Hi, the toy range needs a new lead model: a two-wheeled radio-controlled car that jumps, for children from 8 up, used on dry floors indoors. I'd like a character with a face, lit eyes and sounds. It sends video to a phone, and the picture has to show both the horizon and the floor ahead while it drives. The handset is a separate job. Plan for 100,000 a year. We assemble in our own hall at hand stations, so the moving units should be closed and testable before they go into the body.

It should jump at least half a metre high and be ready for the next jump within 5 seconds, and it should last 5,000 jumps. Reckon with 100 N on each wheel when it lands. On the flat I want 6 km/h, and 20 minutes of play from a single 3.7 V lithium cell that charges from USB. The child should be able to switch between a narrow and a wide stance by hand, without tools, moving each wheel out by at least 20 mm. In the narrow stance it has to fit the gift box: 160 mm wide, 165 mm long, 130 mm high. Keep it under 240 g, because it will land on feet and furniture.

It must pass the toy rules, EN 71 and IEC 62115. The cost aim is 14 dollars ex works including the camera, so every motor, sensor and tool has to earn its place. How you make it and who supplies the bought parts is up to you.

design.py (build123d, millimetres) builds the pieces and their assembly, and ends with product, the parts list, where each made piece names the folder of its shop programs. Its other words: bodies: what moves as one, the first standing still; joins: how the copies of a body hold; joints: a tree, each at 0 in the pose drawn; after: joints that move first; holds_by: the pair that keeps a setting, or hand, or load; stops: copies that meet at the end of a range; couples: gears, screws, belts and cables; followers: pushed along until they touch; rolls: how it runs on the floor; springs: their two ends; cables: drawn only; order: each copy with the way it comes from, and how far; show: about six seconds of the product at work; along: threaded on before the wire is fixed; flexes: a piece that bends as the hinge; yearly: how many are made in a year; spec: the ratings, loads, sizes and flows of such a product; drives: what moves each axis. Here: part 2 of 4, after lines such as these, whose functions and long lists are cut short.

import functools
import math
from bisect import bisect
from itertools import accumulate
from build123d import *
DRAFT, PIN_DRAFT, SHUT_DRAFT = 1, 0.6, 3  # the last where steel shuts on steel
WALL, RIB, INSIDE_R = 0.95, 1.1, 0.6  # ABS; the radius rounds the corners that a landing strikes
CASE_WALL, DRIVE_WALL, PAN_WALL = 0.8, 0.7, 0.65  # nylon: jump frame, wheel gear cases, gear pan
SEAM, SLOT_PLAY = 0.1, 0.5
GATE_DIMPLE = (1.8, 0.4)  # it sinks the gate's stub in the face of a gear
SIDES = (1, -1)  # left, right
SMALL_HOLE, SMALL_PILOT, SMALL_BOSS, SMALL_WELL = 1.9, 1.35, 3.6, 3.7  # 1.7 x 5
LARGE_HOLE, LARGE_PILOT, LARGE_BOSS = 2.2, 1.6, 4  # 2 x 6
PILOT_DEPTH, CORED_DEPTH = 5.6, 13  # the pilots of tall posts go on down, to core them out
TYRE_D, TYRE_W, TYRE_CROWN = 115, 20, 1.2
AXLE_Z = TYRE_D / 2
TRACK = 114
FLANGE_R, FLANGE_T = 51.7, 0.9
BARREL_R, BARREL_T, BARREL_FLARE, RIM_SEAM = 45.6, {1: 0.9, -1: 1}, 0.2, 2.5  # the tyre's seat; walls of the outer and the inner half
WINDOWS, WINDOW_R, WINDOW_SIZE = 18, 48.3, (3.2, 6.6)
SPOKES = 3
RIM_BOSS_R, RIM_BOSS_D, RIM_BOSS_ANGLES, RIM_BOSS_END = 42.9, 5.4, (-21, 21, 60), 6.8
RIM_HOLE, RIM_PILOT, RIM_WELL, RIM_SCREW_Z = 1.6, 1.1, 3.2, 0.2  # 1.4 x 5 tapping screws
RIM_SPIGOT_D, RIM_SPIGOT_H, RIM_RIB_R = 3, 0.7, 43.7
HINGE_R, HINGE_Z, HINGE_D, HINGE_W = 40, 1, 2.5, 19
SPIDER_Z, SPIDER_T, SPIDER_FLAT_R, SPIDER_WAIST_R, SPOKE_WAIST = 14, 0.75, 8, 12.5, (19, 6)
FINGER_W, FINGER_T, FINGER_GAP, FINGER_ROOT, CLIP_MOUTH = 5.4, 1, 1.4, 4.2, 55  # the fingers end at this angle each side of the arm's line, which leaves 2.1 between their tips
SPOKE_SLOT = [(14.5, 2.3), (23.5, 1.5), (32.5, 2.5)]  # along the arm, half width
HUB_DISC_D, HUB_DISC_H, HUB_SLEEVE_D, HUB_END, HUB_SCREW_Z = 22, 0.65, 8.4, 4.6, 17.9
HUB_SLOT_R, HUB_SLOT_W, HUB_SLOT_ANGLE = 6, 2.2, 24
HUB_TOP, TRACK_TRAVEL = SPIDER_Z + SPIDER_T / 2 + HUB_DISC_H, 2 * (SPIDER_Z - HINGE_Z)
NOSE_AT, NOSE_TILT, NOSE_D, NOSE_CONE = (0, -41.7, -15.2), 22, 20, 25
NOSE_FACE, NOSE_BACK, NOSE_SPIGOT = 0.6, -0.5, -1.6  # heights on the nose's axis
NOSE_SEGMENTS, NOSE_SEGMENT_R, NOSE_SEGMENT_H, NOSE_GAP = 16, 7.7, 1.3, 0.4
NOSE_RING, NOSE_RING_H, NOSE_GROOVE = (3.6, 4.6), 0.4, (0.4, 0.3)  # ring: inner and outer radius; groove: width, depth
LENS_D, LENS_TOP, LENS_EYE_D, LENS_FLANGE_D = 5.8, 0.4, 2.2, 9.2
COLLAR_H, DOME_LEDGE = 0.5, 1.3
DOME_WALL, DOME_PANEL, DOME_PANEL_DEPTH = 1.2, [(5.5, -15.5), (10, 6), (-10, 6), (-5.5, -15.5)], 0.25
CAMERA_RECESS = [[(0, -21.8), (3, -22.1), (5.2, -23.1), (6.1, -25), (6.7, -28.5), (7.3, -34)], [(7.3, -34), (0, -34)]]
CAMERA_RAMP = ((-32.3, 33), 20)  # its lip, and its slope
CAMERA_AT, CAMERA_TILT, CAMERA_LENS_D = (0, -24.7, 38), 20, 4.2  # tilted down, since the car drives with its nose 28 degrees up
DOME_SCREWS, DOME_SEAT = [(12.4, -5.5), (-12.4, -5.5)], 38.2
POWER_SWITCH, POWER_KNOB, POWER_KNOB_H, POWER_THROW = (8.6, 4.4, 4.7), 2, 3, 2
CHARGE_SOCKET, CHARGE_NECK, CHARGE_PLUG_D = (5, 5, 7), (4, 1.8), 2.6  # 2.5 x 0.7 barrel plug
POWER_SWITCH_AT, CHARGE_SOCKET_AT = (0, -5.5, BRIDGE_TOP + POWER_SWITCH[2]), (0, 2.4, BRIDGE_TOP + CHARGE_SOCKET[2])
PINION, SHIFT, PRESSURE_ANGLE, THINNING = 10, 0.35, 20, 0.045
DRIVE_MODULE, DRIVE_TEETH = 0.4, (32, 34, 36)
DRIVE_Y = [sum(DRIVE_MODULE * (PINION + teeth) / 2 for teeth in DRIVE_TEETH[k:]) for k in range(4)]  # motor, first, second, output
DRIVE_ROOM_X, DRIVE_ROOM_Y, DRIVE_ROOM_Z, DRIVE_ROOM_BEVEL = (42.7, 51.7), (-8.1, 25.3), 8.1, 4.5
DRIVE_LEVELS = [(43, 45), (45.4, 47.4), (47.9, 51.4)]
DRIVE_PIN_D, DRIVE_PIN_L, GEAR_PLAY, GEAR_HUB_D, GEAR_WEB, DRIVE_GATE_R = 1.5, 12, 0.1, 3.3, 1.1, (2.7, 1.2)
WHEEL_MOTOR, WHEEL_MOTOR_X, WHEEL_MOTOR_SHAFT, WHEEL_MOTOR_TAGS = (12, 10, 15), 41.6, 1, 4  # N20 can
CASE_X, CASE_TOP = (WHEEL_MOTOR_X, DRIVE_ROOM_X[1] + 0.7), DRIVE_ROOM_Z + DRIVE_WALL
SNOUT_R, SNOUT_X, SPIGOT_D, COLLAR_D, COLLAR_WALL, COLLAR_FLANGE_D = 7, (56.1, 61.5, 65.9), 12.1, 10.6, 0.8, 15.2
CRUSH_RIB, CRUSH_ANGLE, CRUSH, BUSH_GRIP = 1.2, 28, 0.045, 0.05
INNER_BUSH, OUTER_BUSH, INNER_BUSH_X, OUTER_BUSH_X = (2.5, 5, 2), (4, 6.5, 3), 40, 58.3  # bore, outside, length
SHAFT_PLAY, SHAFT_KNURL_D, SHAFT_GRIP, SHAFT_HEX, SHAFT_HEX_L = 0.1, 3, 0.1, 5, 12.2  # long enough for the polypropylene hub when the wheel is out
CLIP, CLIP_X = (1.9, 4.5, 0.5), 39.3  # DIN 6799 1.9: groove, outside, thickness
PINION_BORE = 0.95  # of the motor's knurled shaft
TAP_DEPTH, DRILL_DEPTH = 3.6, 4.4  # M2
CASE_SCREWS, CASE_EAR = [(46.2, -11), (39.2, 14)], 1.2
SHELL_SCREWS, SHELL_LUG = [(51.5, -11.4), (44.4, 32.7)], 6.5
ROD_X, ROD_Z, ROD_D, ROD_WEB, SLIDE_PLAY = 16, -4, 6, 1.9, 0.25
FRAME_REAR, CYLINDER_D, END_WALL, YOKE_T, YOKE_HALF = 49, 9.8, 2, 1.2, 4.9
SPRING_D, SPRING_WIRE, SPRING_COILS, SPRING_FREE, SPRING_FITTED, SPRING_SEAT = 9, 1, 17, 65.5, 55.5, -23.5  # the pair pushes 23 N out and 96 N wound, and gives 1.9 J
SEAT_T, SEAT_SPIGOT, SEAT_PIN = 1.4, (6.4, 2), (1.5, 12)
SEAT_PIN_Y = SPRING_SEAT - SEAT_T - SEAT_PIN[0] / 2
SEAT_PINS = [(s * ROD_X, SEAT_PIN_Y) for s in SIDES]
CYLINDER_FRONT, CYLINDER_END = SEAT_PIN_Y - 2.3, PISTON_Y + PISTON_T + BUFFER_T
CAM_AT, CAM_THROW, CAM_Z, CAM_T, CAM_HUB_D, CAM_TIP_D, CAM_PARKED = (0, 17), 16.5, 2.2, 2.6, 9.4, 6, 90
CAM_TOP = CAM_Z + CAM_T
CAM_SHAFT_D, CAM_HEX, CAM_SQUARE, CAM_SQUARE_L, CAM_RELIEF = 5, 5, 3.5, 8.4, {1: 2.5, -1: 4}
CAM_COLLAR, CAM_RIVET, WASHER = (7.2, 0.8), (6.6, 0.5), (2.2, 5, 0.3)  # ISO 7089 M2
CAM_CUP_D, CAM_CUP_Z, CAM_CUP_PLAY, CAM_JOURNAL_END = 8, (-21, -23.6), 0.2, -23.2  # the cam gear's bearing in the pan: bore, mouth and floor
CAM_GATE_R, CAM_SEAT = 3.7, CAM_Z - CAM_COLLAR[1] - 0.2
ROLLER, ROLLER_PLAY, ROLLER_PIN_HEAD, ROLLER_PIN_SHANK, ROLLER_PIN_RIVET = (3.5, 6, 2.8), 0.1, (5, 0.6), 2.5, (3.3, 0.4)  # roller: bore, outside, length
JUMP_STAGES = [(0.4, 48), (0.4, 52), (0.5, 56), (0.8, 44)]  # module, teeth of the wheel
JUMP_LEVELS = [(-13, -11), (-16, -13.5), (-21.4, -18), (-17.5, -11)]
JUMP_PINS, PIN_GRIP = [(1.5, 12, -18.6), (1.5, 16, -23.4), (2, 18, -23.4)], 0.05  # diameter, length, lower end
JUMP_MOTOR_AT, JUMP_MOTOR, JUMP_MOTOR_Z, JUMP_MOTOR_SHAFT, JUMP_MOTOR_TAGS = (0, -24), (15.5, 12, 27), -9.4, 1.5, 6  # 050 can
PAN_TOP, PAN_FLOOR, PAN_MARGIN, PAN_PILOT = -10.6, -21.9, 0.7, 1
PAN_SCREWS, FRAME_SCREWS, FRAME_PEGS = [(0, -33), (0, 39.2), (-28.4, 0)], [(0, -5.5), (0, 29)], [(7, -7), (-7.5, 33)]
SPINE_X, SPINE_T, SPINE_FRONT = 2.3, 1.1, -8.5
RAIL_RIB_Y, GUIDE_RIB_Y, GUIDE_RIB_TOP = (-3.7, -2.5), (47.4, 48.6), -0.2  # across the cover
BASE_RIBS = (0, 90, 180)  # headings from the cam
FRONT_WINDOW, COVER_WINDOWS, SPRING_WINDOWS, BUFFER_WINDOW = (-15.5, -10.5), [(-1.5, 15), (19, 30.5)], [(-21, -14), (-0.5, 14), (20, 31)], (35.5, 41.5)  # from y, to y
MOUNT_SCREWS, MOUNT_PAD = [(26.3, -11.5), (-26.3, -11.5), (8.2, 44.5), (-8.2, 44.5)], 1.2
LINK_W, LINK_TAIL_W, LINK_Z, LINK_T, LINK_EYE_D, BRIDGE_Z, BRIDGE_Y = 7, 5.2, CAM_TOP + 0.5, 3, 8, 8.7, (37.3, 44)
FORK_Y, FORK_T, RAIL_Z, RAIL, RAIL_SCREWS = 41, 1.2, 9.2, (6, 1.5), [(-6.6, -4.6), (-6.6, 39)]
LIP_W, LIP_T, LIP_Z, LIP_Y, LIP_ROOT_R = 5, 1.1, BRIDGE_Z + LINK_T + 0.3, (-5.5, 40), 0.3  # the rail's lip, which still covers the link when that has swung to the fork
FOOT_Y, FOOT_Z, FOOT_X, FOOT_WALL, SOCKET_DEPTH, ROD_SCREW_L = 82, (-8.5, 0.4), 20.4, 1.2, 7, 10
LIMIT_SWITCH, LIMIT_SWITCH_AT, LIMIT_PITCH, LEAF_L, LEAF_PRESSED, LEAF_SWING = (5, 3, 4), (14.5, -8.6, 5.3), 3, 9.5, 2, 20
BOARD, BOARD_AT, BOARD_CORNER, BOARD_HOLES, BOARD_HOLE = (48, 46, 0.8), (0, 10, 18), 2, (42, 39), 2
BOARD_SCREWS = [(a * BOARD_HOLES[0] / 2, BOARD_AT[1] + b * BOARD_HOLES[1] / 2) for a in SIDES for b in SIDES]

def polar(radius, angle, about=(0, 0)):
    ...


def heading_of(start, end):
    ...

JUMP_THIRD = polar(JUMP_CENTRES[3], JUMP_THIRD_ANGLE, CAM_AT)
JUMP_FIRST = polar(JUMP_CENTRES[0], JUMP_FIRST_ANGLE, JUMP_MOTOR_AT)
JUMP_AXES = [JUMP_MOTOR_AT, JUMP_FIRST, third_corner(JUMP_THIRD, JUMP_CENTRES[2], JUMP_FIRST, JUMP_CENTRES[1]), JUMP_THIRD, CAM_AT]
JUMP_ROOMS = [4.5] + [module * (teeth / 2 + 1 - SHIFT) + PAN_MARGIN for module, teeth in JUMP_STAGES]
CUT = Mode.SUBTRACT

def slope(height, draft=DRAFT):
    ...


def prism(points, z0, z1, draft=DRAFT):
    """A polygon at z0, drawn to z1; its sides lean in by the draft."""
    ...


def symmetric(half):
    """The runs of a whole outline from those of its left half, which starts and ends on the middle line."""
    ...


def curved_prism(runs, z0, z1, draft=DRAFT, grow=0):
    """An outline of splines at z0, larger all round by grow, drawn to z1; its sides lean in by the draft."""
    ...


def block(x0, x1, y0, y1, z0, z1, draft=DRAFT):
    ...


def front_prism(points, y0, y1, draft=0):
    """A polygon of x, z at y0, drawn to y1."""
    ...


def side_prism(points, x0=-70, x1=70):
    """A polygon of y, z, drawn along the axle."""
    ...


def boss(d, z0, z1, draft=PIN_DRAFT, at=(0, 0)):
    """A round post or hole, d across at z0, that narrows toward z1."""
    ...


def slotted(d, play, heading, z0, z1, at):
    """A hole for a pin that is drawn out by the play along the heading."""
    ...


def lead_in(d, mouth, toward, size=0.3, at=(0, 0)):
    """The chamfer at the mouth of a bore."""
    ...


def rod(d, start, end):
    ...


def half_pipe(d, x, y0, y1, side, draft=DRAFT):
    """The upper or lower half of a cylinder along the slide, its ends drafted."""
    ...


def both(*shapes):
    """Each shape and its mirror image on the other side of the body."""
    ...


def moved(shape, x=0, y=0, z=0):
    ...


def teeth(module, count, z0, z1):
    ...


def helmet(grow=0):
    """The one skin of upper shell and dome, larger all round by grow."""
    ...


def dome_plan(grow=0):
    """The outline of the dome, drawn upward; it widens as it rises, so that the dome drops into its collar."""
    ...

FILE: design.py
def nose_segment():
    """One of the pillows round the nose; it lies between 0 and one pitch."""
    pitch, rim, top = 360 / NOSE_SEGMENTS, NOSE_D / 2 - 0.1, NOSE_FACE + NOSE_SEGMENT_H
    with BuildPart() as segment:
        with BuildSketch(Plane.XZ) as section:
            Polygon((NOSE_SEGMENT_R, NOSE_FACE), (rim, NOSE_FACE), (rim - 0.1, top), (NOSE_SEGMENT_R + 0.2, top), align=None)
            fillet(section.vertices().group_by(Axis.Y)[-1], 0.8)
        revolve(axis=Axis.Z, revolution_arc=pitch)
        gap = block(0, NOSE_D, -NOSE_GAP / 2, NOSE_GAP / 2, NOSE_FACE, top + 1, -8)
        add([gap, gap.rotate(Axis.Z, pitch)], mode=CUT)
    return segment.part


def make_nose_bezel():
    rim, (bore, ring_r), (groove_w, groove_depth) = NOSE_D / 2 - 0.05, NOSE_RING, NOSE_GROOVE
    back, ring_top, floor = rim - slope(NOSE_SPIGOT, NOSE_CONE), NOSE_FACE + NOSE_RING_H, NOSE_FACE - groove_depth
    segment = nose_segment()
    with BuildPart() as bezel:
        with BuildSketch(Plane.XZ):
            Polygon((bore, NOSE_BACK), (back - 1.2, NOSE_BACK), (back - 1, NOSE_SPIGOT), (back, NOSE_SPIGOT), (rim, 0), (rim - 0.02, NOSE_FACE), (ring_r + groove_w + 0.1, NOSE_FACE),
                    (ring_r + groove_w, floor), (ring_r, floor), (ring_r - 0.15, ring_top), (bore + 0.2, ring_top), (bore + 0.03, ring_top - 0.2), align=None)
        revolve(axis=Axis.Z)
        with PolarLocations(0, NOSE_SEGMENTS):
            add(segment)
    return bezel.part


def make_nose_lens():
    """A barrel that stands sunk in the bezel's bore, with a small lens in its face."""
    barrel, eye, pilot, flange, back = LENS_D / 2, LENS_EYE_D / 2, NOSE_RING[0] - 0.05, LENS_FLANGE_D / 2, NOSE_BACK - 0.9
    with BuildPart() as lens:
        with BuildSketch(Plane.XZ):
            with BuildLine():
                Polyline((0, LENS_TOP - 0.05), (0, LENS_TOP - 1.2), (barrel - 1.1, LENS_TOP - 1.2), (barrel - 0.9, back), (flange - 0.03, back), (flange, NOSE_BACK), (pilot, NOSE_BACK), (pilot, NOSE_BACK + 0.25),
                         (barrel + 0.03, NOSE_BACK + 0.25), (barrel, LENS_TOP - 0.15), (barrel - 0.15, LENS_TOP), (eye + 0.4, LENS_TOP), (eye, LENS_TOP - 0.4))
                TangentArc((0, LENS_TOP - 0.05), (eye, LENS_TOP - 0.4), tangent=(1, 0))
            make_face()
        revolve(axis=Axis.Z)
    return lens.part


def pocket(at, size, grow, z0, z1, draft=0):
    return block(at[0] - size[0] / 2 - grow, at[0] + size[0] / 2 + grow, at[1] - size[1] / 2 - grow, at[1] + size[1] / 2 + grow, z0, z1, draft)


@functools.cache
def dome_skin():
    """The collar's own skin, less the sunk panel on top."""
    with BuildPart() as panel:
        with BuildSketch(Plane.XY.offset(42)) as outline:
            Polygon(*DOME_PANEL, align=None)
            fillet(outline.vertices(), 2)
        extrude(amount=12)
        add(helmet(COLLAR_H - DOME_PANEL_DEPTH), mode=CUT)
    return helmet(COLLAR_H) - panel.part


def under_ramp(drop=0):
    (y, z), angle = CAMERA_RAMP
    return side_prism([polar(-10, angle, (y, z - drop)), polar(20, angle, (y, z - drop)), (y + 20, 20), (y - 10, 20)])


def camera_recess(wall=0):
    """The arched recess before the lens; with a wall, the cup that backs it."""
    return curved_prism(symmetric(CAMERA_RECESS), 30, 50, -DRAFT, wall) - under_ramp(wall)


@functools.cache
def dome_room():
    """The inside, less what hangs from the crown: the cup of the recess, the screws' bosses, and the pads that hold switch and socket down on the bridge."""
    (x, y, z), long, wide = POWER_SWITCH_AT, *POWER_SWITCH[:2]
    with BuildPart() as room:
        add(helmet(COLLAR_H - DOME_WALL))
        add(camera_recess(WALL), mode=CUT)
        add([boss(LARGE_BOSS, DOME_SEAT, 50, -PIN_DRAFT, at) - boss(LARGE_PILOT, DOME_SEAT - 0.1, DOME_SEAT + PILOT_DEPTH + 1.4, at=at) for at in DOME_SCREWS], mode=CUT)
        add(both(block(x + long / 2 - 0.3 - WALL, x + long / 2 - 0.3, y - wide / 2, y + wide / 2, z, 52, -DRAFT)), mode=CUT)
        add(boss(CHARGE_NECK[0] + 2, CHARGE_SOCKET_AT[2], 52, -DRAFT, CHARGE_SOCKET_AT[:2]), mode=CUT)
        add(lens_arch())
    return room.part


def lens_arch():
    """The opening for the camera's lens, and the notch in the ramp through which it comes up."""
    (_, front, z), back = CAMERA_AT, CAMERA_RECESS[0][0][1]
    radius, middle = CAMERA_LENS_D / 2 + 0.25, z + (back + 1 - front) * math.tan(math.radians(CAMERA_TILT))
    lip = CAMERA_RAMP[0][1]
    half = radius + slope(middle - lip, SHUT_DRAFT) + 0.02
    return rod(2 * radius, (0, back - 0.8, middle), (0, back + 2.8, middle)) + block(-half, half, front - 1.3, back + 3.3, lip, middle, SHUT_DRAFT)


def dome_windows():
    return [camera_recess(), pocket(POWER_SWITCH_AT, (POWER_KNOB + POWER_THROW, POWER_KNOB), 0.2, 45, 55, -DRAFT), boss(CHARGE_NECK[0] + SEAM, 47, 55, -DRAFT, CHARGE_SOCKET_AT[:2])]


@functools.cache
def make_dome():
    """It lies in the collar's rebate, flush with it."""
    with BuildPart() as dome:
        add(dome_skin())
        add(dome_plan(), mode=Mode.INTERSECT)
        add(dome_room(), mode=CUT)
        add(dome_windows(), mode=CUT)
    return dome.part


# ---------------------------------------------------------------- wheel

RIM_BOSSES = [360 * k / SPOKES + angle for k in range(SPOKES) for angle in RIM_BOSS_ANGLES]


def make_tyre():
    side, step, bore = TYRE_W / 2, TYRE_W / 2 - FLANGE_T, BARREL_R + 0.05
    with BuildPart() as tyre:
        with BuildSketch(Plane.XZ) as section:
            with BuildLine():
                Polyline((AXLE_Z - TYRE_CROWN, side), (FLANGE_R + 0.1, side), (FLANGE_R + 0.05, step), (bore + BARREL_FLARE, step), (bore, RIM_SEAM),
                         (bore + BARREL_FLARE, -step), (FLANGE_R + 0.05, -step), (FLANGE_R + 0.1, -side), (AXLE_Z - TYRE_CROWN, -side))
                ThreePointArc((AXLE_Z - TYRE_CROWN, -side), (AXLE_Z, 0), (AXLE_Z - TYRE_CROWN, side))
            make_face()
            fillet(section.vertices().group_by(Axis.X)[-1], 0.8)
        revolve(axis=Axis.Z)
    return tyre.part


def rim_half(side, narrowest):
    """Barrel and windowed flange, from the seam to one side."""
    edge, step = side * TYRE_W / 2, side * (TYRE_W / 2 - FLANGE_T)
    bore = BARREL_R - BARREL_T[side]
    inner = [(bore, narrowest)] + [(bore + 0.03, RIM_SEAM)] * (narrowest != RIM_SEAM)
    with BuildPart() as half:
        with BuildSketch(Plane.XZ):
            with BuildLine():
                Polyline(*inner, (BARREL_R + 0.03, RIM_SEAM), (BARREL_R + BARREL_FLARE, step), (FLANGE_R, step), (FLANGE_R, edge - side * 0.3),
                         (FLANGE_R - 0.3, edge), (bore + BARREL_FLARE + 0.3, edge), (bore + BARREL_FLARE, edge - side * 0.3), close=True)
            make_face()
        revolve(axis=Axis.Z)
        with BuildSketch(Plane.XY.offset(step)):
            with PolarLocations(WINDOW_R, WINDOWS, start_angle=180 / WINDOWS):
                Rectangle(*WINDOW_SIZE)
        extrude(amount=side * FLANGE_T, mode=CUT)
    return half.part


def make_inner_rim():
    half = RIM_BOSS_R * math.sin(math.radians(RIM_BOSS_ANGLES[1]))
    with BuildPart() as rim:
        add(rim_half(-1, HINGE_Z))
        with BuildSketch(Plane.XY.offset(HINGE_Z)):
            Circle(BARREL_R - 0.4)
            Circle(RIM_RIB_R, mode=CUT)
            with PolarLocations(HINGE_R, SPOKES):
                Rectangle(20, 2 * half, mode=CUT)
        extrude(amount=WALL / 2, both=True)
        with PolarLocations(HINGE_R, SPOKES):
            add(rod(HINGE_D, (0, -half, HINGE_Z), (0, half, HINGE_Z)))
            add([rod(HINGE_D + 0.4, (0, s * (HINGE_W / 2 + 0.3), HINGE_Z), (0, s * half, HINGE_Z)) for s in SIDES])
            add([prism([(0, s * (HINGE_W / 2 + 0.4)), (3.9, s * (HINGE_W / 2 + 0.4)), (2.3, s * half), (0, s * half)], HINGE_Z - 0.6, HINGE_Z + 0.6, 0) for s in SIDES])  # webs to the barrel
        with Locations([Rot(0, 0, angle) * Pos(RIM_BOSS_R, 0) for angle in RIM_BOSSES]):
            add([boss(RIM_BOSS_D, HINGE_Z, -RIM_BOSS_END), boss(RIM_BOSS_D, HINGE_Z, RIM_SEAM)])
            add([boss(RIM_WELL + 0.15, -RIM_BOSS_END, RIM_SCREW_Z), boss(RIM_HOLE, RIM_SCREW_Z, RIM_SEAM, 0), boss(RIM_SPIGOT_D + 0.15, RIM_SEAM, RIM_SEAM - RIM_SPIGOT_H - 0.1, 0)], mode=CUT)
    return rim.part


def make_outer_rim():
    reach = BARREL_R - 0.3 - RIM_BOSS_R
    with BuildPart() as rim:
        add(rim_half(1, RIM_SEAM))
        with Locations([Rot(0, 0, angle) * Pos(RIM_BOSS_R, 0) for angle in RIM_BOSSES]):
            add([boss(SMALL_BOSS, RIM_SEAM, RIM_BOSS_END), block(0, reach, -1.6, 1.6, RIM_SEAM, RIM_BOSS_END), boss(RIM_SPIGOT_D, RIM_SEAM, RIM_SEAM - RIM_SPIGOT_H, 0)])
            add(front_prism([(-0.6, RIM_BOSS_END), (reach, RIM_BOSS_END), (reach, TYRE_W / 2 - 0.3)], -WALL / 2, WALL / 2))
            add(boss(RIM_PILOT, RIM_SEAM - RIM_SPIGOT_H, RIM_BOSS_END - WALL), mode=CUT)
    return rim.part


BOW_RUN, BOW_DROP = HINGE_R - SPIDER_FLAT_R, SPIDER_Z - HINGE_Z
BOW_R = (BOW_RUN**2 + BOW_DROP**2) / (2 * BOW_DROP)
BOW_ANGLE = math.degrees(math.asin(BOW_RUN / BOW_R))
FINGERS = [(HINGE_W / 2 - FINGER_W, HINGE_W / 2, 1), (-HINGE_W / 2, FINGER_W - HINGE_W / 2, 1), (FINGER_W + FINGER_GAP - HINGE_W / 2, HINGE_W / 2 - FINGER_W - FINGER_GAP, -1)]  # from, to, side of the rod
CLIP_BORE = HINGE_D + 0.1


def unbent(x):
    """Where a place of the bowed arm lies when the arm is flat."""
    return x if x < SPIDER_FLAT_R else SPIDER_FLAT_R + BOW_R * math.asin((x - SPIDER_FLAT_R) / BOW_R)


def spoke_side(bowed):
    """An arm's thickness: flat at the hub, and on to the hinge either flat or bowed."""
    low, high = SPIDER_Z - SPIDER_T / 2, SPIDER_Z + SPIDER_T / 2
    if not bowed:
        return block(0, 50, -15, 15, low, high, 0)
    with BuildSketch(Plane.XZ) as bow:
        with BuildLine():
            arcs = [CenterArc((SPIDER_FLAT_R, SPIDER_Z - BOW_R), BOW_R + z - SPIDER_Z, 90, -70) for z in (low, high)]
            Polyline(arcs[0] @ 0, (0, low), (0, high), arcs[1] @ 0)
            Line(arcs[0] @ 1, arcs[1] @ 1)
        make_face()
    return Solid.extrude(moved(bow.sketch.face(), y=-15), (0, 30, 0))


def finger(y0, y1, side):
    """A hook round one side of the hinge rod, about the rod's middle; the arm comes from -X."""
    bore, outside, root = CLIP_BORE / 2, CLIP_BORE / 2 + FINGER_T, SPIDER_T / 2 + 0.2
    spot = lambda radius, angle: polar(radius, side * angle)
    with BuildSketch(Plane.XZ.offset(-y0)) as hook:
        with BuildLine():
            ThreePointArc((-bore, 0), spot(bore, 120), spot(bore, CLIP_MOUTH))
            ThreePointArc(spot(outside, CLIP_MOUTH - 15), spot(outside, 90), spot(outside, 130))
            Line(spot(bore, CLIP_MOUTH), spot(outside, CLIP_MOUTH - 15))
            Polyline(spot(outside, 130), (-FINGER_ROOT, side * root), (-FINGER_ROOT, -side * root), (-bore - 0.1, -side * root), (-bore, 0))
        make_face()
    return Solid.extrude(hook.sketch.face(), (0, y1 - y0, 0))


def clip_place(bowed):
    return Pos(HINGE_R, 0, HINGE_Z) * Rot(0, BOW_ANGLE, 0) if bowed else Pos(unbent(HINGE_R), 0, SPIDER_Z)


def spoke(bowed):
    laid = lambda point, side: (point[0] if bowed else unbent(point[0]), side * point[1])
    waist, tip = polar(SPIDER_WAIST_R, 180 / SPOKES), (HINGE_R - CLIP_BORE / 2, HINGE_W / 2)
    with BuildSketch() as slot:
        with BuildLine():
            for side in SIDES:
                ThreePointArc(*(laid(point, side) for point in SPOKE_SLOT))
            for end in (SPOKE_SLOT[0], SPOKE_SLOT[-1]):
                Line(laid(end, 1), laid(end, -1))
        make_face()
        fillet(slot.vertices(), 0.7)
    with BuildPart() as arm:
        with BuildSketch():
            with BuildLine():
                for side in SIDES:
                    Spline(*(laid(point, side) for point in (waist, SPOKE_WAIST, tip)), tangents=[polar(1, side * (180 / SPOKES - 90)), polar(1, side * 20)])
                    Line((0, 0), laid(waist, side))
                Line(laid(tip, 1), laid(tip, -1))
            make_face()
            add(slot.sketch, mode=CUT)
        extrude(amount=20)
        add(spoke_side(bowed), mode=Mode.INTERSECT)
        add(clip_place(bowed) * block(-CLIP_BORE / 2 - FINGER_T - 0.4, 5, -15, 15, -5, 5, 0), mode=CUT)
        add([clip_place(bowed) * finger(*each) for each in FINGERS])
    return arm.part


def spider(bowed):
    top, cap, under = HUB_TOP, HUB_SCREW_Z + 1.1, SPIDER_Z - SPIDER_T / 2
    arm, gusset = spoke(bowed), SNOUT_X[2] - TRACK / 2 + 0.5
    with BuildPart() as star:
        with PolarLocations(0, SPOKES):
            add(arm)
        add([boss(HUB_DISC_D, SPIDER_Z, top, 3), boss(HUB_SLEEVE_D + 0.3, under + 0.2, HUB_END, PIN_DRAFT), boss(HUB_SLEEVE_D + 0.3, top - 0.5, cap, DRAFT)])
        with PolarLocations(0, SPOKES, start_angle=180 / SPOKES):
            add(front_prism([(3.3, gusset), (4.1, gusset), (7, under), (3.3, under)], -1, 1) & block(0, 9, -0.6, 0.6, under, gusset, 2))
            add(prism([(7.6, 0), (9.8, 1.3), (9.8, -1.3)], 10, 20, 0), mode=CUT)
        with BuildSketch(Plane.XY.offset(top)):
            with PolarLocations(0, SPOKES):
                Polygon((0, 0), polar(12, -HUB_SLOT_ANGLE), polar(12, HUB_SLOT_ANGLE), align=None)
            Circle(HUB_SLOT_R + HUB_SLOT_W, mode=Mode.INTERSECT)
            Circle(HUB_SLOT_R, mode=CUT)
        extrude(amount=-4, mode=CUT)
        with BuildSketch(Plane.XY.offset(HUB_END)):
            RegularPolygon(SHAFT_HEX / 2 + 0.085, 6, major_radius=False)
        extrude(amount=SHAFT_HEX_L, taper=PIN_DRAFT - 0.1, mode=CUT)
        add([lead_in(SHAFT_HEX, HUB_END, top, 0.6), boss(4.4, cap, HUB_SCREW_Z, 0), boss(2.2, cap, HUB_END, 0)], mode=CUT)
    return star.part


@functools.cache
def make_spider():
    """Moulded flat, 3.4 mm longer in each arm than the rim has room for, and sprung into it as a dish. A push of some 9 N on the rim turns the dish inside out;
    the arms are strained 1.2 % in either dish, and 3.7 % for the moment of the snap."""
    return spider(bowed=True)


# ---------------------------------------------------------------- wheel drive; gears and shaft lie along +Z, which becomes the axle


def cluster_gear(wheel, pinion, bore, hub=None):
    """A wheel (module, teeth, from, to) and a pinion (module, from, to) on one bore. The wheel is cored to a web from the pinion's side."""
    module, count, z0, z1 = wheel
    face, web = (z1, z0 + GEAR_WEB) if pinion[2] > z1 else (z0, z1 - GEAR_WEB)
    with BuildPart() as gear:
        add(teeth(*wheel))
        add(boss(module * (count - 9), face, web, 3) - boss(pinion[0] * (PINION + 3.5), face, web, -3), mode=CUT)
        add(teeth(pinion[0], PINION, *pinion[1:]))
        if hub:
            add(boss(GEAR_HUB_D, *hub, 0))
        add(boss(bore + GEAR_PLAY, -30, 60, 0), mode=CUT)
    return gear.part


def gate_dimple(radius, face, way):
    return boss(GATE_DIMPLE[0], face, face + way * GATE_DIMPLE[1], 20, (radius, 0))


def motor_pinion(module, shaft, z0, z1, entry):
    with BuildPart() as pinion:
        add(teeth(module, PINION, z0, z1))
        add([boss(PINION_BORE * shaft, z0, z1, 0), lead_in(shaft, entry, z0 + z1 - entry, 0.15)], mode=CUT)
    return pinion.part


def make_wheel_pinion():
    return motor_pinion(DRIVE_MODULE, WHEEL_MOTOR_SHAFT, DRIVE_ROOM_X[0] + 0.2, DRIVE_LEVELS[1][0], entry=DRIVE_ROOM_X[0] + 0.2)


def make_first_wheel_gear():
    step = DRIVE_LEVELS[2][0] - 0.1
    with BuildPart() as gear:
        add(cluster_gear((DRIVE_MODULE, DRIVE_TEETH[0], *DRIVE_LEVELS[0]), (DRIVE_MODULE, DRIVE_LEVELS[0][1], step), DRIVE_PIN_D, (step, DRIVE_LEVELS[2][1])))
        add(gate_dimple(DRIVE_GATE_R[0], DRIVE_LEVELS[0][0], 1), mode=CUT)
    return gear.part


def make_second_wheel_gear():
    with BuildPart() as gear:
        add(cluster_gear((DRIVE_MODULE, DRIVE_TEETH[1], *DRIVE_LEVELS[1]), (DRIVE_MODULE, DRIVE_LEVELS[1][1], DRIVE_LEVELS[2][1]), DRIVE_PIN_D, (DRIVE_LEVELS[0][0], DRIVE_LEVELS[1][0])))
        add(gate_dimple(DRIVE_GATE_R[1], DRIVE_LEVELS[0][0], 1), mode=CUT)
    return gear.part


def make_output_gear():
    z0, z1 = DRIVE_LEVELS[2]
    with BuildPart() as gear:
        add(teeth(DRIVE_MODULE, DRIVE_TEETH[2], z0, z1))
        add(boss(10.4, z1, z1 - 1.7, 3) - boss(5.6, z1, z1 - 1.7, -3), mode=CUT)
        add([boss(SHAFT_KNURL_D - SHAFT_GRIP, z0, z1, 0), lead_in(SHAFT_KNURL_D, z1, z0, 0.1)], mode=CUT)
    return gear.part


SHAFT_HEX_X = TRACK / 2 + HUB_END
SHAFT_END = SHAFT_HEX_X + SHAFT_HEX_L
SHAFT_TAIL_D, SHAFT_D = INNER_BUSH[0] - SHAFT_PLAY, OUTER_BUSH[0] - SHAFT_PLAY
SHAFT_TIP, CLIP_GROOVE = CLIP_X - 1, (CLIP_X, CLIP_X + CLIP[2] + 0.05)

SHAFT_SHANK = [(0, SHAFT_TIP), (SHAFT_TAIL_D / 2 - 0.2, SHAFT_TIP), (SHAFT_TAIL_D / 2, SHAFT_TIP + 0.3), (SHAFT_TAIL_D / 2, DRIVE_ROOM_X[0]),
               (SHAFT_KNURL_D / 2 - SHAFT_GRIP, DRIVE_LEVELS[1][0]), (SHAFT_KNURL_D / 2 - SHAFT_GRIP, DRIVE_LEVELS[2][0]), (SHAFT_KNURL_D / 2, DRIVE_LEVELS[2][0] + 0.3),
               (SHAFT_KNURL_D / 2, DRIVE_LEVELS[2][1] + 0.3), (SHAFT_D / 2, DRIVE_LEVELS[2][1] + 4), (SHAFT_D / 2, SHAFT_HEX_X - 0.25), (SHAFT_D / 2 + 0.25, SHAFT_HEX_X)]


def tapped_hole(mouth, way):
    return [boss(2, mouth, mouth + way * TAP_DEPTH, 0), boss(1.6, mouth, mouth + way * DRILL_DEPTH, 0)]


def make_wheel_shaft():
    """It runs on both sides of the gears, and is thickest where the wheel's overhang bends it. The clip on its tail takes the pull that widens the track."""
    with BuildPart() as shaft:
        with BuildSketch(Plane.XZ):
            Polygon(*SHAFT_SHANK, (0, SHAFT_HEX_X), align=None)
        revolve(axis=Axis.Z)
        with BuildSketch(Plane.XY.offset(SHAFT_HEX_X)):
            RegularPolygon(SHAFT_HEX / 2, 6, major_radius=False)
        extrude(amount=SHAFT_HEX_L)
        add([*tapped_hole(SHAFT_END, -1), boss(SHAFT_D, *CLIP_GROOVE, 0) - boss(CLIP[0], *CLIP_GROOVE, 0)], mode=CUT)
    return shaft.part


def sleeve(bore, outside, length):
    with BuildPart() as ring:
        with BuildSketch():
            Circle(outside / 2)
            Circle(bore / 2, mode=CUT)
        extrude(amount=length)
    return ring.part


def make_inner_bush():
    return sleeve(*INNER_BUSH)


def make_outer_bush():
    return sleeve(*OUTER_BUSH)


def along_axle(d, x0, x1, y=0):
    return rod(d, (x0, y, 0), (x1, y, 0))


def turned_half(profile):
    """Half of a profile (radius, x) turned about the axle, above the seam."""
    outline = [(profile[0][1], 0), *((x, radius) for radius, x in profile), (profile[-1][1], 0)]
    return Solid.revolve(Face(Wire.make_polygon([(x, y, 0) for x, y in outline])), 180, Axis.X)


DRIVE_PIN_X = sum(DRIVE_ROOM_X) / 2 - DRIVE_PIN_L / 2


def gear_room(x0, x1, wall=0):
    """The upper half of the room of a wheel's gears, its corners bevelled."""
    y0, y1, top, bevel = DRIVE_ROOM_Y[0] - wall, DRIVE_ROOM_Y[1] + wall, DRIVE_ROOM_Z + wall, DRIVE_ROOM_BEVEL + 0.6 * wall
    return block(x0, x1, y0, y1, 0, top) - [side_prism([(y + way * (bevel + 1), top + 1), (y - way, top + 1), (y - way, top - bevel - 1)]) for y, way in ((y0, 1), (y1, -1))]


def shaft_way():
    return along_axle(SHAFT_D + 0.7, SHAFT_TIP, SNOUT_X[2] + 1)


def bush_seats():
    """The halves close on the bushes before they close on each other."""
    return [along_axle(d - BUSH_GRIP, x - 0.05, x + length + 0.05) for (_, d, length), x in ((INNER_BUSH, INNER_BUSH_X), (OUTER_BUSH, OUTER_BUSH_X))]


COLLAR_BORE, SPIGOT_END = SPIGOT_D + 0.3, SNOUT_X[1] - COLLAR_WALL - SEAM


def snout():
    """The upper half of the cone and the spigot that carry the outer bush."""
    step = SNOUT_X[0] - SEAM
    return turned_half([(CASE_TOP - SEAM, CASE_X[1]), (SNOUT_R, step), (SPIGOT_D / 2, step + 0.02), (SPIGOT_D / 2, SPIGOT_END - 0.3), (SPIGOT_D / 2 - 0.3, SPIGOT_END)])


def snout_room():
    inside = SPIGOT_D / 2 - CASE_WALL
    return turned_half([(CASE_TOP - 1.05, CASE_X[1] + 0.15), (inside + 0.7, SNOUT_X[0] - 1), (inside, SNOUT_X[0] - 0.7), (inside, OUTER_BUSH_X - 0.7)])


@functools.cache
def gear_case_half():
    """What both halves of a wheel's gear case share; it lies above the seam."""
    (x0, x1), y1, motor_y = DRIVE_ROOM_X, DRIVE_ROOM_Y[1], DRIVE_Y[0]
    wide, flat, long = WHEEL_MOTOR
    rear, top = WHEEL_MOTOR_X - long - SEAM, flat / 2 + 0.05
    with BuildPart() as case:
        add(gear_room(CASE_X[0], CASE_X[1] + 0.2, DRIVE_WALL))
        add(block(rear - DRIVE_WALL, WHEEL_MOTOR_X + 0.5, motor_y - wide / 2 - CASE_WALL, motor_y + wide / 2 + CASE_WALL, 0, top + PAN_WALL))
        add(block(rear + 2, WHEEL_MOTOR_X - 2.5, motor_y - 4.6, motor_y + 4.6, top - 1, top + 1, 0), mode=CUT)  # lets the motor's heat out
        add(block(WHEEL_MOTOR_X, DRIVE_LEVELS[1][0] + 1.5, y1, motor_y + 4.2, 0, 4.2))
        add(snout())
        crest, end = (COLLAR_BORE - CRUSH_RIB) / 2 + CRUSH, SPIGOT_END - 0.8
        rib = rod(CRUSH_RIB, (SNOUT_X[0] - 0.5, 0, crest + slope(0.5, PIN_DRAFT)), (end, 0, crest - slope(end - SNOUT_X[0], PIN_DRAFT)))
        add([rib.rotate(Axis.X, s * CRUSH_ANGLE) for s in SIDES])  # crush ribs, which the collar squeezes
        add(turned_half([(INNER_BUSH[1] / 2 + 1, INNER_BUSH_X), (INNER_BUSH[1] / 2 + 1, x0)]))
        add([block(DRIVE_PIN_X - 1.1, DRIVE_PIN_X + DRIVE_PIN_L + 1.1, y - 1.8, y + 1.8, 0, 1.8) for y in DRIVE_Y[1:3]])
        add(gear_room(x0, x1), mode=CUT)
        add(block(x0, DRIVE_LEVELS[1][0] + 0.5, y1 - 1, motor_y + 3.1, 0, 3.1), mode=CUT)
        add(block(rear, WHEEL_MOTOR_X + 0.09, motor_y - wide / 2 - 0.12, motor_y + wide / 2 + 0.12, 0, top), mode=CUT)
        add(block(rear - 2, rear + 1, motor_y - 4.9, motor_y + 4.9, 0, 2.8), mode=CUT)  # for the motor's tags
        add([along_axle(4.1, WHEEL_MOTOR_X - 1, x0 + 1, motor_y), shaft_way(), *bush_seats()], mode=CUT)
        add([along_axle(DRIVE_PIN_D + 0.02, DRIVE_PIN_X - 0.05, DRIVE_PIN_X + DRIVE_PIN_L + 0.05, y) for y in DRIVE_Y[1:3]], mode=CUT)
        add(snout_room(), mode=CUT)
    return case.part


def case_ears(height):
    return [solid for at, toward in zip(CASE_SCREWS, ((CASE_SCREWS[0][0], 0), (CASE_X[1], CASE_SCREWS[1][1]))) for solid in (boss(SMALL_BOSS, 0, height, at=at), ear(at, toward, 2.7, 3, 0, min(height, 3.6), DRAFT))]


def make_gear_case():
    """Its two posts reach from the lower shell to the upper one, and tie them together."""
    with BuildPart() as case:
        add(gear_case_half())
        add(case_ears(PILOT_DEPTH - 0.4))
        add([boss(SMALL_PILOT, PILOT_DEPTH, 0, at=at) for at in CASE_SCREWS], mode=CUT)
        for at in SHELL_SCREWS:
            add([ear(at, (at[0] - 0.5, 0), 3.1, 3.3, 0, 3.9, DRAFT), *(boss(SMALL_BOSS + 0.2, 0, s * SHELL_LUG, at=at) for s in SIDES)])
            add([boss(SMALL_PILOT, s * SHELL_LUG, s * (SHELL_LUG - PILOT_DEPTH), at=at) for s in SIDES], mode=CUT)
        mirror(about=Plane.XY, mode=Mode.REPLACE)
    return case.part


def make_gear_case_lid():
    with BuildPart() as lid:
        add(gear_case_half())
        add(case_ears(CASE_EAR))
        add([boss(SMALL_HOLE, 0, 2, 0, at) for at in CASE_SCREWS], mode=CUT)
    return lid.part


def make_hub_collar():
    """It holds the halves of the gear case shut round the outer bush, and shrouds the wheel's hub. Its flange lies behind the outrigger's end."""
    mouth, step, end = SNOUT_X
    with BuildPart() as collar:
        add([boss(COLLAR_FLANGE_D, mouth, mouth + COLLAR_WALL, 0), boss(2 * SNOUT_R, mouth, step), boss(COLLAR_D, step, end)])
        add([boss(COLLAR_BORE, mouth, step - COLLAR_WALL), boss(COLLAR_D - 1.4, step - COLLAR_WALL, end), lead_in(COLLAR_BORE, mouth, end)], mode=CUT)
    return collar.part


# ---------------------------------------------------------------- jump unit


def make_jump_pinion():
    return motor_pinion(JUMP_STAGES[0][0], JUMP_MOTOR_SHAFT, JUMP_LEVELS[0][0] - 0.2, PAN_TOP - 0.2, entry=PAN_TOP - 0.2)


def make_first_jump_gear():
    return cluster_gear((*JUMP_STAGES[0], *JUMP_LEVELS[0]), (JUMP_STAGES[1][0], JUMP_LEVELS[1][0] - 0.2, JUMP_LEVELS[0][0]), JUMP_PINS[0][0])


def make_second_jump_gear():
    return cluster_gear((*JUMP_STAGES[1], *JUMP_LEVELS[1]), (JUMP_STAGES[2][0], JUMP_LEVELS[2][0] - 0.2, JUMP_LEVELS[1][0]), JUMP_PINS[1][0])


def make_third_jump_gear():
    z0, z1 = JUMP_LEVELS[2]
    with BuildPart() as gear:
        add(cluster_gear((*JUMP_STAGES[2], z0, z1), (JUMP_STAGES[3][0], z1, PAN_TOP - 0.2), JUMP_PINS[2][0]))
        with PolarLocations(8.5, 6):
            add(boss(4.4, z0 + GEAR_WEB, z0, 0), mode=CUT)
    return gear.part


def make_cam_gear():
    """Its rim is 1.3 teeth deep under the roots. Its hub goes on round the screw's head as a journal, which runs, greased, in the pan."""
    z0, z1 = JUMP_LEVELS[3]
    seat = z1 - CAM_SQUARE_L + 0.05
    with BuildPart() as gear:
        add(teeth(*JUMP_STAGES[3], z0, z1))
        add(boss(28, z0, z1 - 1.4, DRAFT), mode=CUT)
        with PolarLocations(9.5, 6, start_angle=30):
            add(boss(6, z1 - 1.4, z1, 0), mode=CUT)
        add([boss(8.6, z1 - 1, seat, DRAFT), boss(CAM_CUP_D - CAM_CUP_PLAY, seat, CAM_JOURNAL_END, 0)])
        add(boss(WASHER[1] + SLOT_PLAY, seat, CAM_JOURNAL_END, -DRAFT), mode=CUT)
        with BuildSketch(Plane.XY.offset(z1)):
            RectangleRounded(CAM_SQUARE + 0.04, CAM_SQUARE + 0.04, 0.25)
        extrude(amount=-CAM_SQUARE_L, mode=CUT)
        add([lead_in(CAM_SQUARE, z1, z0, 0.5), gate_dimple(CAM_GATE_R, z1, -1)], mode=CUT)
    return gear.part


CAM_SHAFT_END, CAM_SHAFT_STEP = JUMP_LEVELS[3][1] - CAM_SQUARE_L, JUMP_LEVELS[3][1]
CAM_SHAFT_SHANK = [(0, CAM_SHAFT_END), (CAM_SQUARE / 2 - 0.1, CAM_SHAFT_END), (CAM_SQUARE * 0.68, CAM_SHAFT_END + 0.7), (CAM_SQUARE * 0.68, CAM_SHAFT_STEP),
                   ((CAM_SHAFT_D - SHAFT_PLAY) / 2, CAM_SHAFT_STEP), ((CAM_SHAFT_D - SHAFT_PLAY) / 2, CAM_Z - CAM_COLLAR[1])]


def rivet_head():
    return boss(CAM_RIVET[0], CAM_TOP, CAM_TOP - CAM_RIVET[1], 10)


def cam_shaft_blank(hex_length):
    with BuildPart() as shaft:
        with BuildSketch(Plane.XZ):
            Polygon(*CAM_SHAFT_SHANK, (CAM_COLLAR[0] / 2, CAM_Z - CAM_COLLAR[1]), (CAM_COLLAR[0] / 2, CAM_Z), (0, CAM_Z), align=None)
        revolve(axis=Axis.Z)
        with BuildSketch(Plane.XY.offset(CAM_Z)):
            RegularPolygon(CAM_HEX / 2, 6, major_radius=False)
        extrude(amount=hex_length)
        with BuildSketch(Plane.XY.offset(CAM_SHAFT_END)):
            Circle(CAM_SHAFT_D)
            Rectangle(CAM_SQUARE, CAM_SQUARE, mode=CUT)
        extrude(amount=CAM_SQUARE_L, mode=CUT)
        add(tapped_hole(CAM_SHAFT_END, 1), mode=CUT)
    return shaft.part


def make_cam_shaft():
    """Its hexagon is riveted over the cam; a screw and washer keep the gear on its square."""
    with BuildPart() as shaft:
        add([cam_shaft_blank(CAM_T - CAM_RIVET[1]), rivet_head()])
    return shaft.part


def roller_rivet(at=(0, 0)):
    return boss(ROLLER_PIN_RIVET[0], CAM_Z, CAM_Z + ROLLER_PIN_RIVET[1], 30, at)


def make_cam():
    """Its roller draws the link's hook in over half a turn, and leaves the hook's end just past dead centre."""
    hub, tip = CAM_HUB_D / 2, CAM_TIP_D / 2
    lean = math.degrees(math.asin((hub - tip) / CAM_THROW))
    with BuildPart() as cam:
        with BuildSketch(Plane.XY.offset(CAM_Z)):
            Circle(hub)
            Polygon(polar(hub, lean), polar(tip, lean, (0, CAM_THROW)), polar(tip, 180 - lean, (0, CAM_THROW)), polar(hub, 180 - lean), align=None)
            with Locations((0, CAM_THROW)):
                Circle(tip)
                Circle(ROLLER_PIN_SHANK / 2 + 0.03, mode=CUT)
            RegularPolygon(CAM_HEX / 2 + 0.03, 6, major_radius=False, mode=CUT)
            with Locations((0, 8.8)):
                SlotOverall(7.4, 3, rotation=90, mode=CUT)
        extrude(amount=CAM_T)
        add([rivet_head(), lead_in(CAM_HEX, CAM_Z, CAM_TOP, 0.5), roller_rivet((0, CAM_THROW)), lead_in(ROLLER_PIN_SHANK, CAM_TOP, CAM_Z, 0.15, (0, CAM_THROW))], mode=CUT)
    return cam.part


def make_roller():
    with BuildPart() as roller:
        add(sleeve(*ROLLER))
    return roller.part


def roller_pin_profile(end):
    """Radius and z, from the end of the shank to the top of the head."""
    shank, journal, head, under = ROLLER_PIN_SHANK / 2, (ROLLER[0] - ROLLER_PLAY) / 2, ROLLER_PIN_HEAD[0] / 2, CAM_TOP + ROLLER[2] + 2 * ROLLER_PLAY
    return [(0, end), (shank, end), (shank, CAM_TOP), (journal, CAM_TOP), (journal, under), (head, under), (head, under + ROLLER_PIN_HEAD[1]), (0, under + ROLLER_PIN_HEAD[1])]


def roller_pin_blank(end):
    with BuildPart() as pin:
        with BuildSketch(Plane.XZ):
            Polygon(*roller_pin_profile(end), align=None)
        revolve(axis=Axis.Z)
    return pin.part


def make_roller_pin():
    """A shoulder rivet, set flush under the cam."""
    with BuildPart() as pin:
        add([roller_pin_blank(CAM_Z), roller_rivet()])
    return pin.part


def flatted(size, grow, z0, z1, draft, at=(0, 0)):
    """The outline of a can motor: a circle with two flats."""
    return (boss(size[0] + 2 * grow, z0, z1, draft, at) & block(at[0] - 20, at[0] + 20, at[1] - size[1] / 2 - grow, at[1] + size[1] / 2 + grow, z0, z1, draft)).solid()


MOTOR_FRONT, MOTOR_TOP = JUMP_MOTOR_AT[1] - JUMP_MOTOR[1] / 2 - 0.3 - YOKE_T, JUMP_MOTOR_Z + JUMP_MOTOR[2] + 0.05


def frame_half(side):
    """Flange, half cylinders and rod guides, on one side of the rods' plane."""
    face, outer = ROD_Z + side * CASE_WALL, CYLINDER_D + 2 * CASE_WALL
    with BuildPart() as half:
        left = [(6.6, MOTOR_FRONT), (ROD_X - outer / 2 + 0.5, SPRING_SEAT - 2), (ROD_X, SPRING_SEAT - 2), (ROD_X, FRAME_REAR)]
        add(prism(left + [(-x, y) for x, y in left[::-1]], ROD_Z, face))
        for s in SIDES:
            add([half_pipe(outer, s * ROD_X, CYLINDER_FRONT, CYLINDER_END + END_WALL, side), half_pipe(ROD_D + SLIDE_PLAY + 2.2, s * ROD_X, CYLINDER_END, FRAME_REAR, side)])
            add(boss(SEAT_PIN[0] + 2.2, ROD_Z, ROD_Z + side * SEAT_PIN[1] / 2, at=(s * ROD_X, SEAT_PIN_Y)))
        for x, y in MOUNT_SCREWS[:2]:
            add([boss(LARGE_BOSS + 1, ROD_Z, face, at=(x, y)), block(math.copysign(ROD_X, x), x, y - 2.4, y + 2.4, ROD_Z, face)])
    return half.part


def spring_bores(side):
    """Open in front, where the springs go in once the frame is shut."""
    mouth = Solid.make_cone(CYLINDER_D / 2 + 0.3, CYLINDER_D / 2 - 0.1, 0.8, Plane((0, CYLINDER_FRONT - 0.1, ROD_Z), x_dir=(0, 0, -side), z_dir=(0, 1, 0)))
    return [bore for s in SIDES for bore in (half_pipe(CYLINDER_D, s * ROD_X, CYLINDER_FRONT - 1, CYLINDER_END + 0.1, side), moved(mouth, x=s * ROD_X))]


def guide_bores(end=FRAME_REAR + 1):
    return [rod(ROD_D + SLIDE_PLAY, (s * ROD_X, CYLINDER_END - 1, ROD_Z), (s * ROD_X, end, ROD_Z)) for s in SIDES]


def cylinder_windows(side, *spans):
    return both(*(block(ROD_X - 2.3, ROD_X + 2.3, y0, y1, ROD_Z, ROD_Z + side * 7, -DRAFT) for y0, y1 in spans))


def cam_relief(side):
    """The cam shaft runs, greased, on a land at the outer end of each half."""
    end = ROD_Z + side * CAM_RELIEF[side]
    return boss(CAM_SHAFT_D + 0.7, ROD_Z, end, DRAFT, CAM_AT) + lead_in(CAM_SHAFT_D, end, end + side, 0.2, CAM_AT)


def frame_bores(side):
    return [*spring_bores(side), *guide_bores(), *cylinder_windows(side, BUFFER_WINDOW), boss(CAM_SHAFT_D, -15, 6, 0, CAM_AT), cam_relief(side),
            *(boss(LARGE_HOLE, ROD_Z - 2, ROD_Z + 2, 0, at) for at in MOUNT_SCREWS)]


def gear_rooms(grow, z0, z1, draft):
    first, *rest = [boss(2 * (radius + grow), z0, z1, draft, at) for radius, at in zip(JUMP_ROOMS, JUMP_AXES)]
    return first.fuse(*rest, boss(12 + 2 * grow, z0, z1, draft, (5, -3))).clean()


def spring_way(grow=0):
    """The step in the roof of the first gear's room, over which the left spring goes in."""
    return block(ROD_X - CYLINDER_D / 2 - 0.5 - grow, 30, -45, CYLINDER_FRONT + 0.5 + grow, ROD_Z + 1, ROD_Z - CYLINDER_D / 2 - 0.4 - grow, SHUT_DRAFT)


def make_frame_base():
    """The three gear pins are pressed into it; the ends of three bosses enter the pan."""
    under = ROD_Z - CASE_WALL
    pin_mouths = (PAN_TOP - 0.2, JUMP_LEVELS[1][1] + 0.2, PAN_TOP)
    with BuildPart() as base:
        add(gear_rooms(PAN_WALL, PAN_TOP, ROD_Z, -PIN_DRAFT))
        add(gear_rooms(0, PAN_TOP, under, PIN_DRAFT) - spring_way(CASE_WALL), mode=CUT)
        add(frame_half(-1))
        add(spring_way(), mode=CUT)
        add(flatted(JUMP_MOTOR, 0.3 + CASE_WALL, ROD_Z, PAN_TOP, DRAFT, JUMP_MOTOR_AT))
        add(boss(CAM_SHAFT_D + 3, PAN_TOP - 0.2, ROD_Z, -DRAFT, CAM_AT))
        for (d, _, _), at, end in zip(JUMP_PINS, JUMP_AXES[1:4], pin_mouths):
            add(boss(d + 2, end, ROD_Z, -PIN_DRAFT, at))
        add([boss(SMALL_BOSS, PAN_TOP - PAN_PILOT, ROD_Z, -PIN_DRAFT, at) for at in PAN_SCREWS] + [boss(SMALL_BOSS, ROD_Z - PILOT_DEPTH - 0.3, ROD_Z, -DRAFT, at) for at in FRAME_SCREWS])
        for at, toward in zip([*PAN_SCREWS, JUMP_FIRST], (JUMP_MOTOR_AT, CAM_AT, JUMP_THIRD, JUMP_MOTOR_AT)):
            add(ear(at, toward, 3.1, 1.6, PAN_TOP, ROD_Z, -DRAFT))
        second, wall = JUMP_AXES[2], PAN_WALL / 2
        ribs = [*((CAM_AT, polar(JUMP_ROOMS[4] + wall, heading, CAM_AT)) for heading in BASE_RIBS), (CAM_AT, JUMP_THIRD), (CAM_AT, second), (JUMP_THIRD, second),
                (JUMP_THIRD, polar(JUMP_ROOMS[3] + wall, 150, JUMP_THIRD))]
        add([ear(start, end, math.dist(start, end), PAN_WALL, PAN_TOP + 0.3, ROD_Z, -PIN_DRAFT) for start, end in ribs])  # they keep the last two axes apart and upright
        add([boss(2, ROD_Z, ROD_Z + 1.3, 3, at) for at in FRAME_PEGS])
        add([*frame_bores(-1), *(boss(SEAT_PIN[0] - PIN_GRIP, ROD_Z, ROD_Z - 7, 0, at) for at in SEAT_PINS)], mode=CUT)
        add([flatted(JUMP_MOTOR, 0.05, JUMP_MOTOR_Z, ROD_Z + 1, -PIN_DRAFT, JUMP_MOTOR_AT), boss(4.9, PAN_TOP - 1, ROD_Z, 0, JUMP_MOTOR_AT)], mode=CUT)
        for (d, length, end), at, mouth in zip(JUMP_PINS, JUMP_AXES[1:4], pin_mouths):
            add([boss(d - PIN_GRIP, PAN_FLOOR, end + length, 0, at), lead_in(d, mouth, ROD_Z, 0.2, at)], mode=CUT)
        add([boss(SMALL_PILOT, PAN_TOP - PAN_PILOT, PAN_TOP - PAN_PILOT + PILOT_DEPTH, at=at) for at in PAN_SCREWS], mode=CUT)
        add([boss(SMALL_PILOT, ROD_Z, ROD_Z - PILOT_DEPTH + 0.6, at=at) for at in FRAME_SCREWS], mode=CUT)
    return base.part


def ear(at, toward, length, width, z0, z1, draft):
    """A web from a screw's boss toward a place."""
    return moved(block(0, length, -width / 2, width / 2, z0, z1, draft).rotate(Axis.Z, heading_of(at, toward)), *at)


def yoke(wall=0, half=YOKE_HALF):
    """The strap over the jump motor; with a wall, the room under it."""
    x, y = JUMP_MOTOR_AT
    top = MOTOR_TOP + YOKE_T - wall
    return block(x - 9, x + 9, MOTOR_FRONT + wall, 2 * y - MOTOR_FRONT - wall, ROD_Z, top, PIN_DRAFT) & block(x - half, x + half, y - 10, y + 10, ROD_Z, top, SHUT_DRAFT)


LIMIT_PEGS = [(1 + s * LIMIT_PITCH / 2, -LIMIT_SWITCH[1]) for s in SIDES]  # from the root of the switch's leaves


def make_frame_cover():
    top = ROD_Z + CASE_WALL
    cheek = LINK_W / 2 + SLIDE_PLAY
    switch_x, switch_y, switch_z = LIMIT_SWITCH_AT
    with BuildPart() as cover:
        add(frame_half(1))
        add([*both(*(block(4.6, 9.9, y0, y1, ROD_Z, top, 0) for y0, y1 in COVER_WINDOWS)), *cylinder_windows(1, *SPRING_WINDOWS), block(-9.5, 9.5, *FRONT_WINDOW, ROD_Z, top, 0)], mode=CUT)
        add(yoke())
        add(yoke(YOKE_T, YOKE_HALF + 0.4), mode=CUT)
        add([boss(CAM_SHAFT_D + 3.4, ROD_Z, CAM_SEAT, DRAFT, CAM_AT), block(-12, 12, CAM_AT[1] - 0.6, CAM_AT[1] + 0.6, ROD_Z, CAM_SEAT - 0.5)])
        add([block(-ROD_X, ROD_X, FORK_Y + 0.5, FRAME_REAR, ROD_Z, ROD_Z + MOUNT_PAD), *(boss(LARGE_BOSS + 1, ROD_Z, ROD_Z + MOUNT_PAD, at=at) for at in MOUNT_SCREWS[:2])])
        add(block(-ROD_X, ROD_X, *GUIDE_RIB_Y, ROD_Z, GUIDE_RIB_TOP, PIN_DRAFT))  # it keeps the rods' guides shut
        add(block(-ROD_X, ROD_X, *RAIL_RIB_Y, ROD_Z, CAM_SEAT - 0.5, PIN_DRAFT))  # it keeps the rail's front post upright
        nose = side_prism([(SPINE_FRONT - 1, ROD_Z + 1.5), (CAM_AT[1] - 8, CAM_Z), (SPINE_FRONT - 1, CAM_Z)])
        add(both(block(SPINE_X, SPINE_X + SPINE_T, SPINE_FRONT, FORK_Y + 0.5, ROD_Z, CAM_SEAT - 0.1, PIN_DRAFT) - nose))  # spines that take the pull on the cam
        add(block(-cheek - 1.8, cheek + 1.8, FORK_Y, FORK_Y + FORK_T, ROD_Z, LINK_Z + 2.5, PIN_DRAFT))  # fork in which the link lies
        add(block(-cheek, cheek, FORK_Y - 1, FRAME_REAR, LINK_Z - 0.1, LINK_Z + 3, -DRAFT), mode=CUT)
        for post_x, post_y in RAIL_SCREWS:
            fin = block(2 - ROD_X, post_x, post_y - 0.55, post_y + 0.55, ROD_Z, RAIL_Z, PIN_DRAFT)
            add([boss(SMALL_BOSS, RAIL_Z, ROD_Z, -PIN_DRAFT, (post_x, post_y)), fin - front_prism([(1 - ROD_X, 1), (post_x, RAIL_Z + 0.5), (1 - ROD_X, RAIL_Z + 0.5)], -30, 50)])
        add([boss(SMALL_BOSS - 0.2, BOARD_AT[2], ROD_Z, -PIN_DRAFT, at) for at in BOARD_SCREWS])
        with Locations([(switch_x + u, switch_y + v) for u, v in LIMIT_PEGS]):
            add([boss(LIMIT_PITCH + 0.3, switch_z, ROD_Z, -DRAFT), boss(1.3, switch_z, switch_z + 1.6, 0)])
        add([*frame_bores(1), lead_in(CAM_SHAFT_D, CAM_SEAT, ROD_Z, at=CAM_AT), *(lead_in(SEAT_PIN[0], ROD_Z + SEAT_PIN[1] / 2, ROD_Z, 0.35, at) for at in SEAT_PINS)], mode=CUT)
        add([slotted(SEAT_PIN[0] + PIN_GRIP, SLOT_PLAY, 0, ROD_Z, ROD_Z + 7, at) for at in SEAT_PINS], mode=CUT)  # close only along the springs
        add([flatted(JUMP_MOTOR, 0.3, ROD_Z, top, 0, JUMP_MOTOR_AT), boss(5.2, MOTOR_TOP - 1, MOTOR_TOP + 2, 0, JUMP_MOTOR_AT)], mode=CUT)
        add([boss(SMALL_PILOT, z, z - depth, at=at) for z, depth, screws in ((BOARD_AT[2], CORED_DEPTH, BOARD_SCREWS), (RAIL_Z, PILOT_DEPTH, RAIL_SCREWS)) for at in screws], mode=CUT)
        add([boss(SMALL_HOLE, ROD_Z, top, 0, at) for at in FRAME_SCREWS] + [boss(2.1, ROD_Z, top, 0, FRAME_PEGS[0]), slotted(2.1, SLOT_PLAY, heading_of(*FRAME_PEGS), ROD_Z, top, FRAME_PEGS[1])], mode=CUT)
    return cover.part


def make_link_rail():
    """It spans the cam, and takes the link's side thrust where it arises, at the hook. Its lip holds the hook down in the shot, clear of the board."""
    (x, front), (_, rear) = RAIL_SCREWS
    width, high = RAIL
    face, root, top = x + width / 2, RAIL_Z + high, LIP_Z + LIP_T
    with BuildPart() as rail:
        with BuildSketch(Plane.XY.offset(RAIL_Z)):
            with Locations((x, (front + rear) / 2)):
                RectangleRounded(width, rear - front + 4.6, 1)
            with Locations(RAIL_SCREWS):
                Circle(SMALL_HOLE / 2, mode=CUT)
        extrude(amount=high)
        with BuildSketch(Plane.XY.offset(RAIL_Z + high)):
            with Locations((x, (front + rear) / 2)):
                SlotOverall(rear - front - 6, width - 2.6, rotation=90)
        extrude(amount=0.8 - high, mode=CUT)
        with BuildSketch(Plane.XZ.offset(-LIP_Y[0])) as lip:
            Polygon((face - LIP_T, root), (face, root), (face + slope(LIP_Z - root), LIP_Z), (face + LIP_W, LIP_Z), (face + LIP_W - slope(LIP_T), top), (face - LIP_T + slope(top - root), top), align=None)
            fillet(lip.vertices().group_by(Axis.Y)[1].sort_by(Axis.X)[0], LIP_ROOT_R)
            fillet(lip.vertices().group_by(Axis.Y)[-1].sort_by(Axis.X)[0], LIP_ROOT_R + LIP_T)
        add(extrude(amount=LIP_Y[0] - LIP_Y[1], mode=Mode.PRIVATE) & block(x, face + width, *LIP_Y, root, top))
    return rail.part


def make_gear_pan():
    """Its floor ties the third pin to the cam gear's journal, and these locate it; the other two pins stand in slots that point at the third, and the screws' bosses have room."""
    under, seat, (mouth, floor) = PAN_FLOOR - PAN_WALL, PAN_TOP - PAN_PILOT - CASE_EAR, CAM_CUP_Z
    with BuildPart() as pan:
        add(gear_rooms(PAN_WALL, PAN_TOP, under, PIN_DRAFT))
        for at, toward in zip(PAN_SCREWS, (JUMP_MOTOR_AT, CAM_AT, JUMP_THIRD)):
            add([boss(SMALL_BOSS + 2, PAN_TOP, seat, at=at), ear(at, toward, 6, SMALL_BOSS, PAN_TOP, PAN_TOP - CASE_EAR, DRAFT)])
            add([boss(SMALL_BOSS + SLOT_PLAY, PAN_TOP, PAN_TOP - PAN_PILOT, at=at), boss(SMALL_HOLE + 0.2, PAN_TOP, seat, 0, at)], mode=CUT)
        add(gear_rooms(0, PAN_TOP, PAN_FLOOR, PIN_DRAFT), mode=CUT)
        for (d, _, end), at, top in zip(JUMP_PINS, JUMP_AXES[1:4], (JUMP_LEVELS[1][0] - 0.4, PAN_FLOOR + 0.1, PAN_FLOOR + 0.3)):
            add(boss(d + 2.2, top, PAN_FLOOR, -DRAFT, at))
            if end < PAN_FLOOR:
                add(boss(d + 2.2, under, end - 0.9, DRAFT, at))
            hole = boss(d + 0.05, top, end - SEAM, 0, at) if at == JUMP_THIRD else slotted(d + 0.05, SLOT_PLAY, heading_of(at, JUMP_THIRD), top, end - SEAM, at)
            add([hole, lead_in(d, top, end, 0.4, at)], mode=CUT)
        add([boss(CAM_CUP_D + 2 * CASE_WALL, PAN_FLOOR, z, DRAFT, CAM_AT) for z in (mouth, floor - PAN_WALL)])
        add([boss(CAM_CUP_D, mouth, floor, 0, CAM_AT), lead_in(CAM_CUP_D, mouth, floor, at=CAM_AT)], mode=CUT)
    return pan.part


ROD_END, ROD_SCREW_Y = FOOT_Y + SOCKET_DEPTH, FOOT_Y + SOCKET_DEPTH / 2
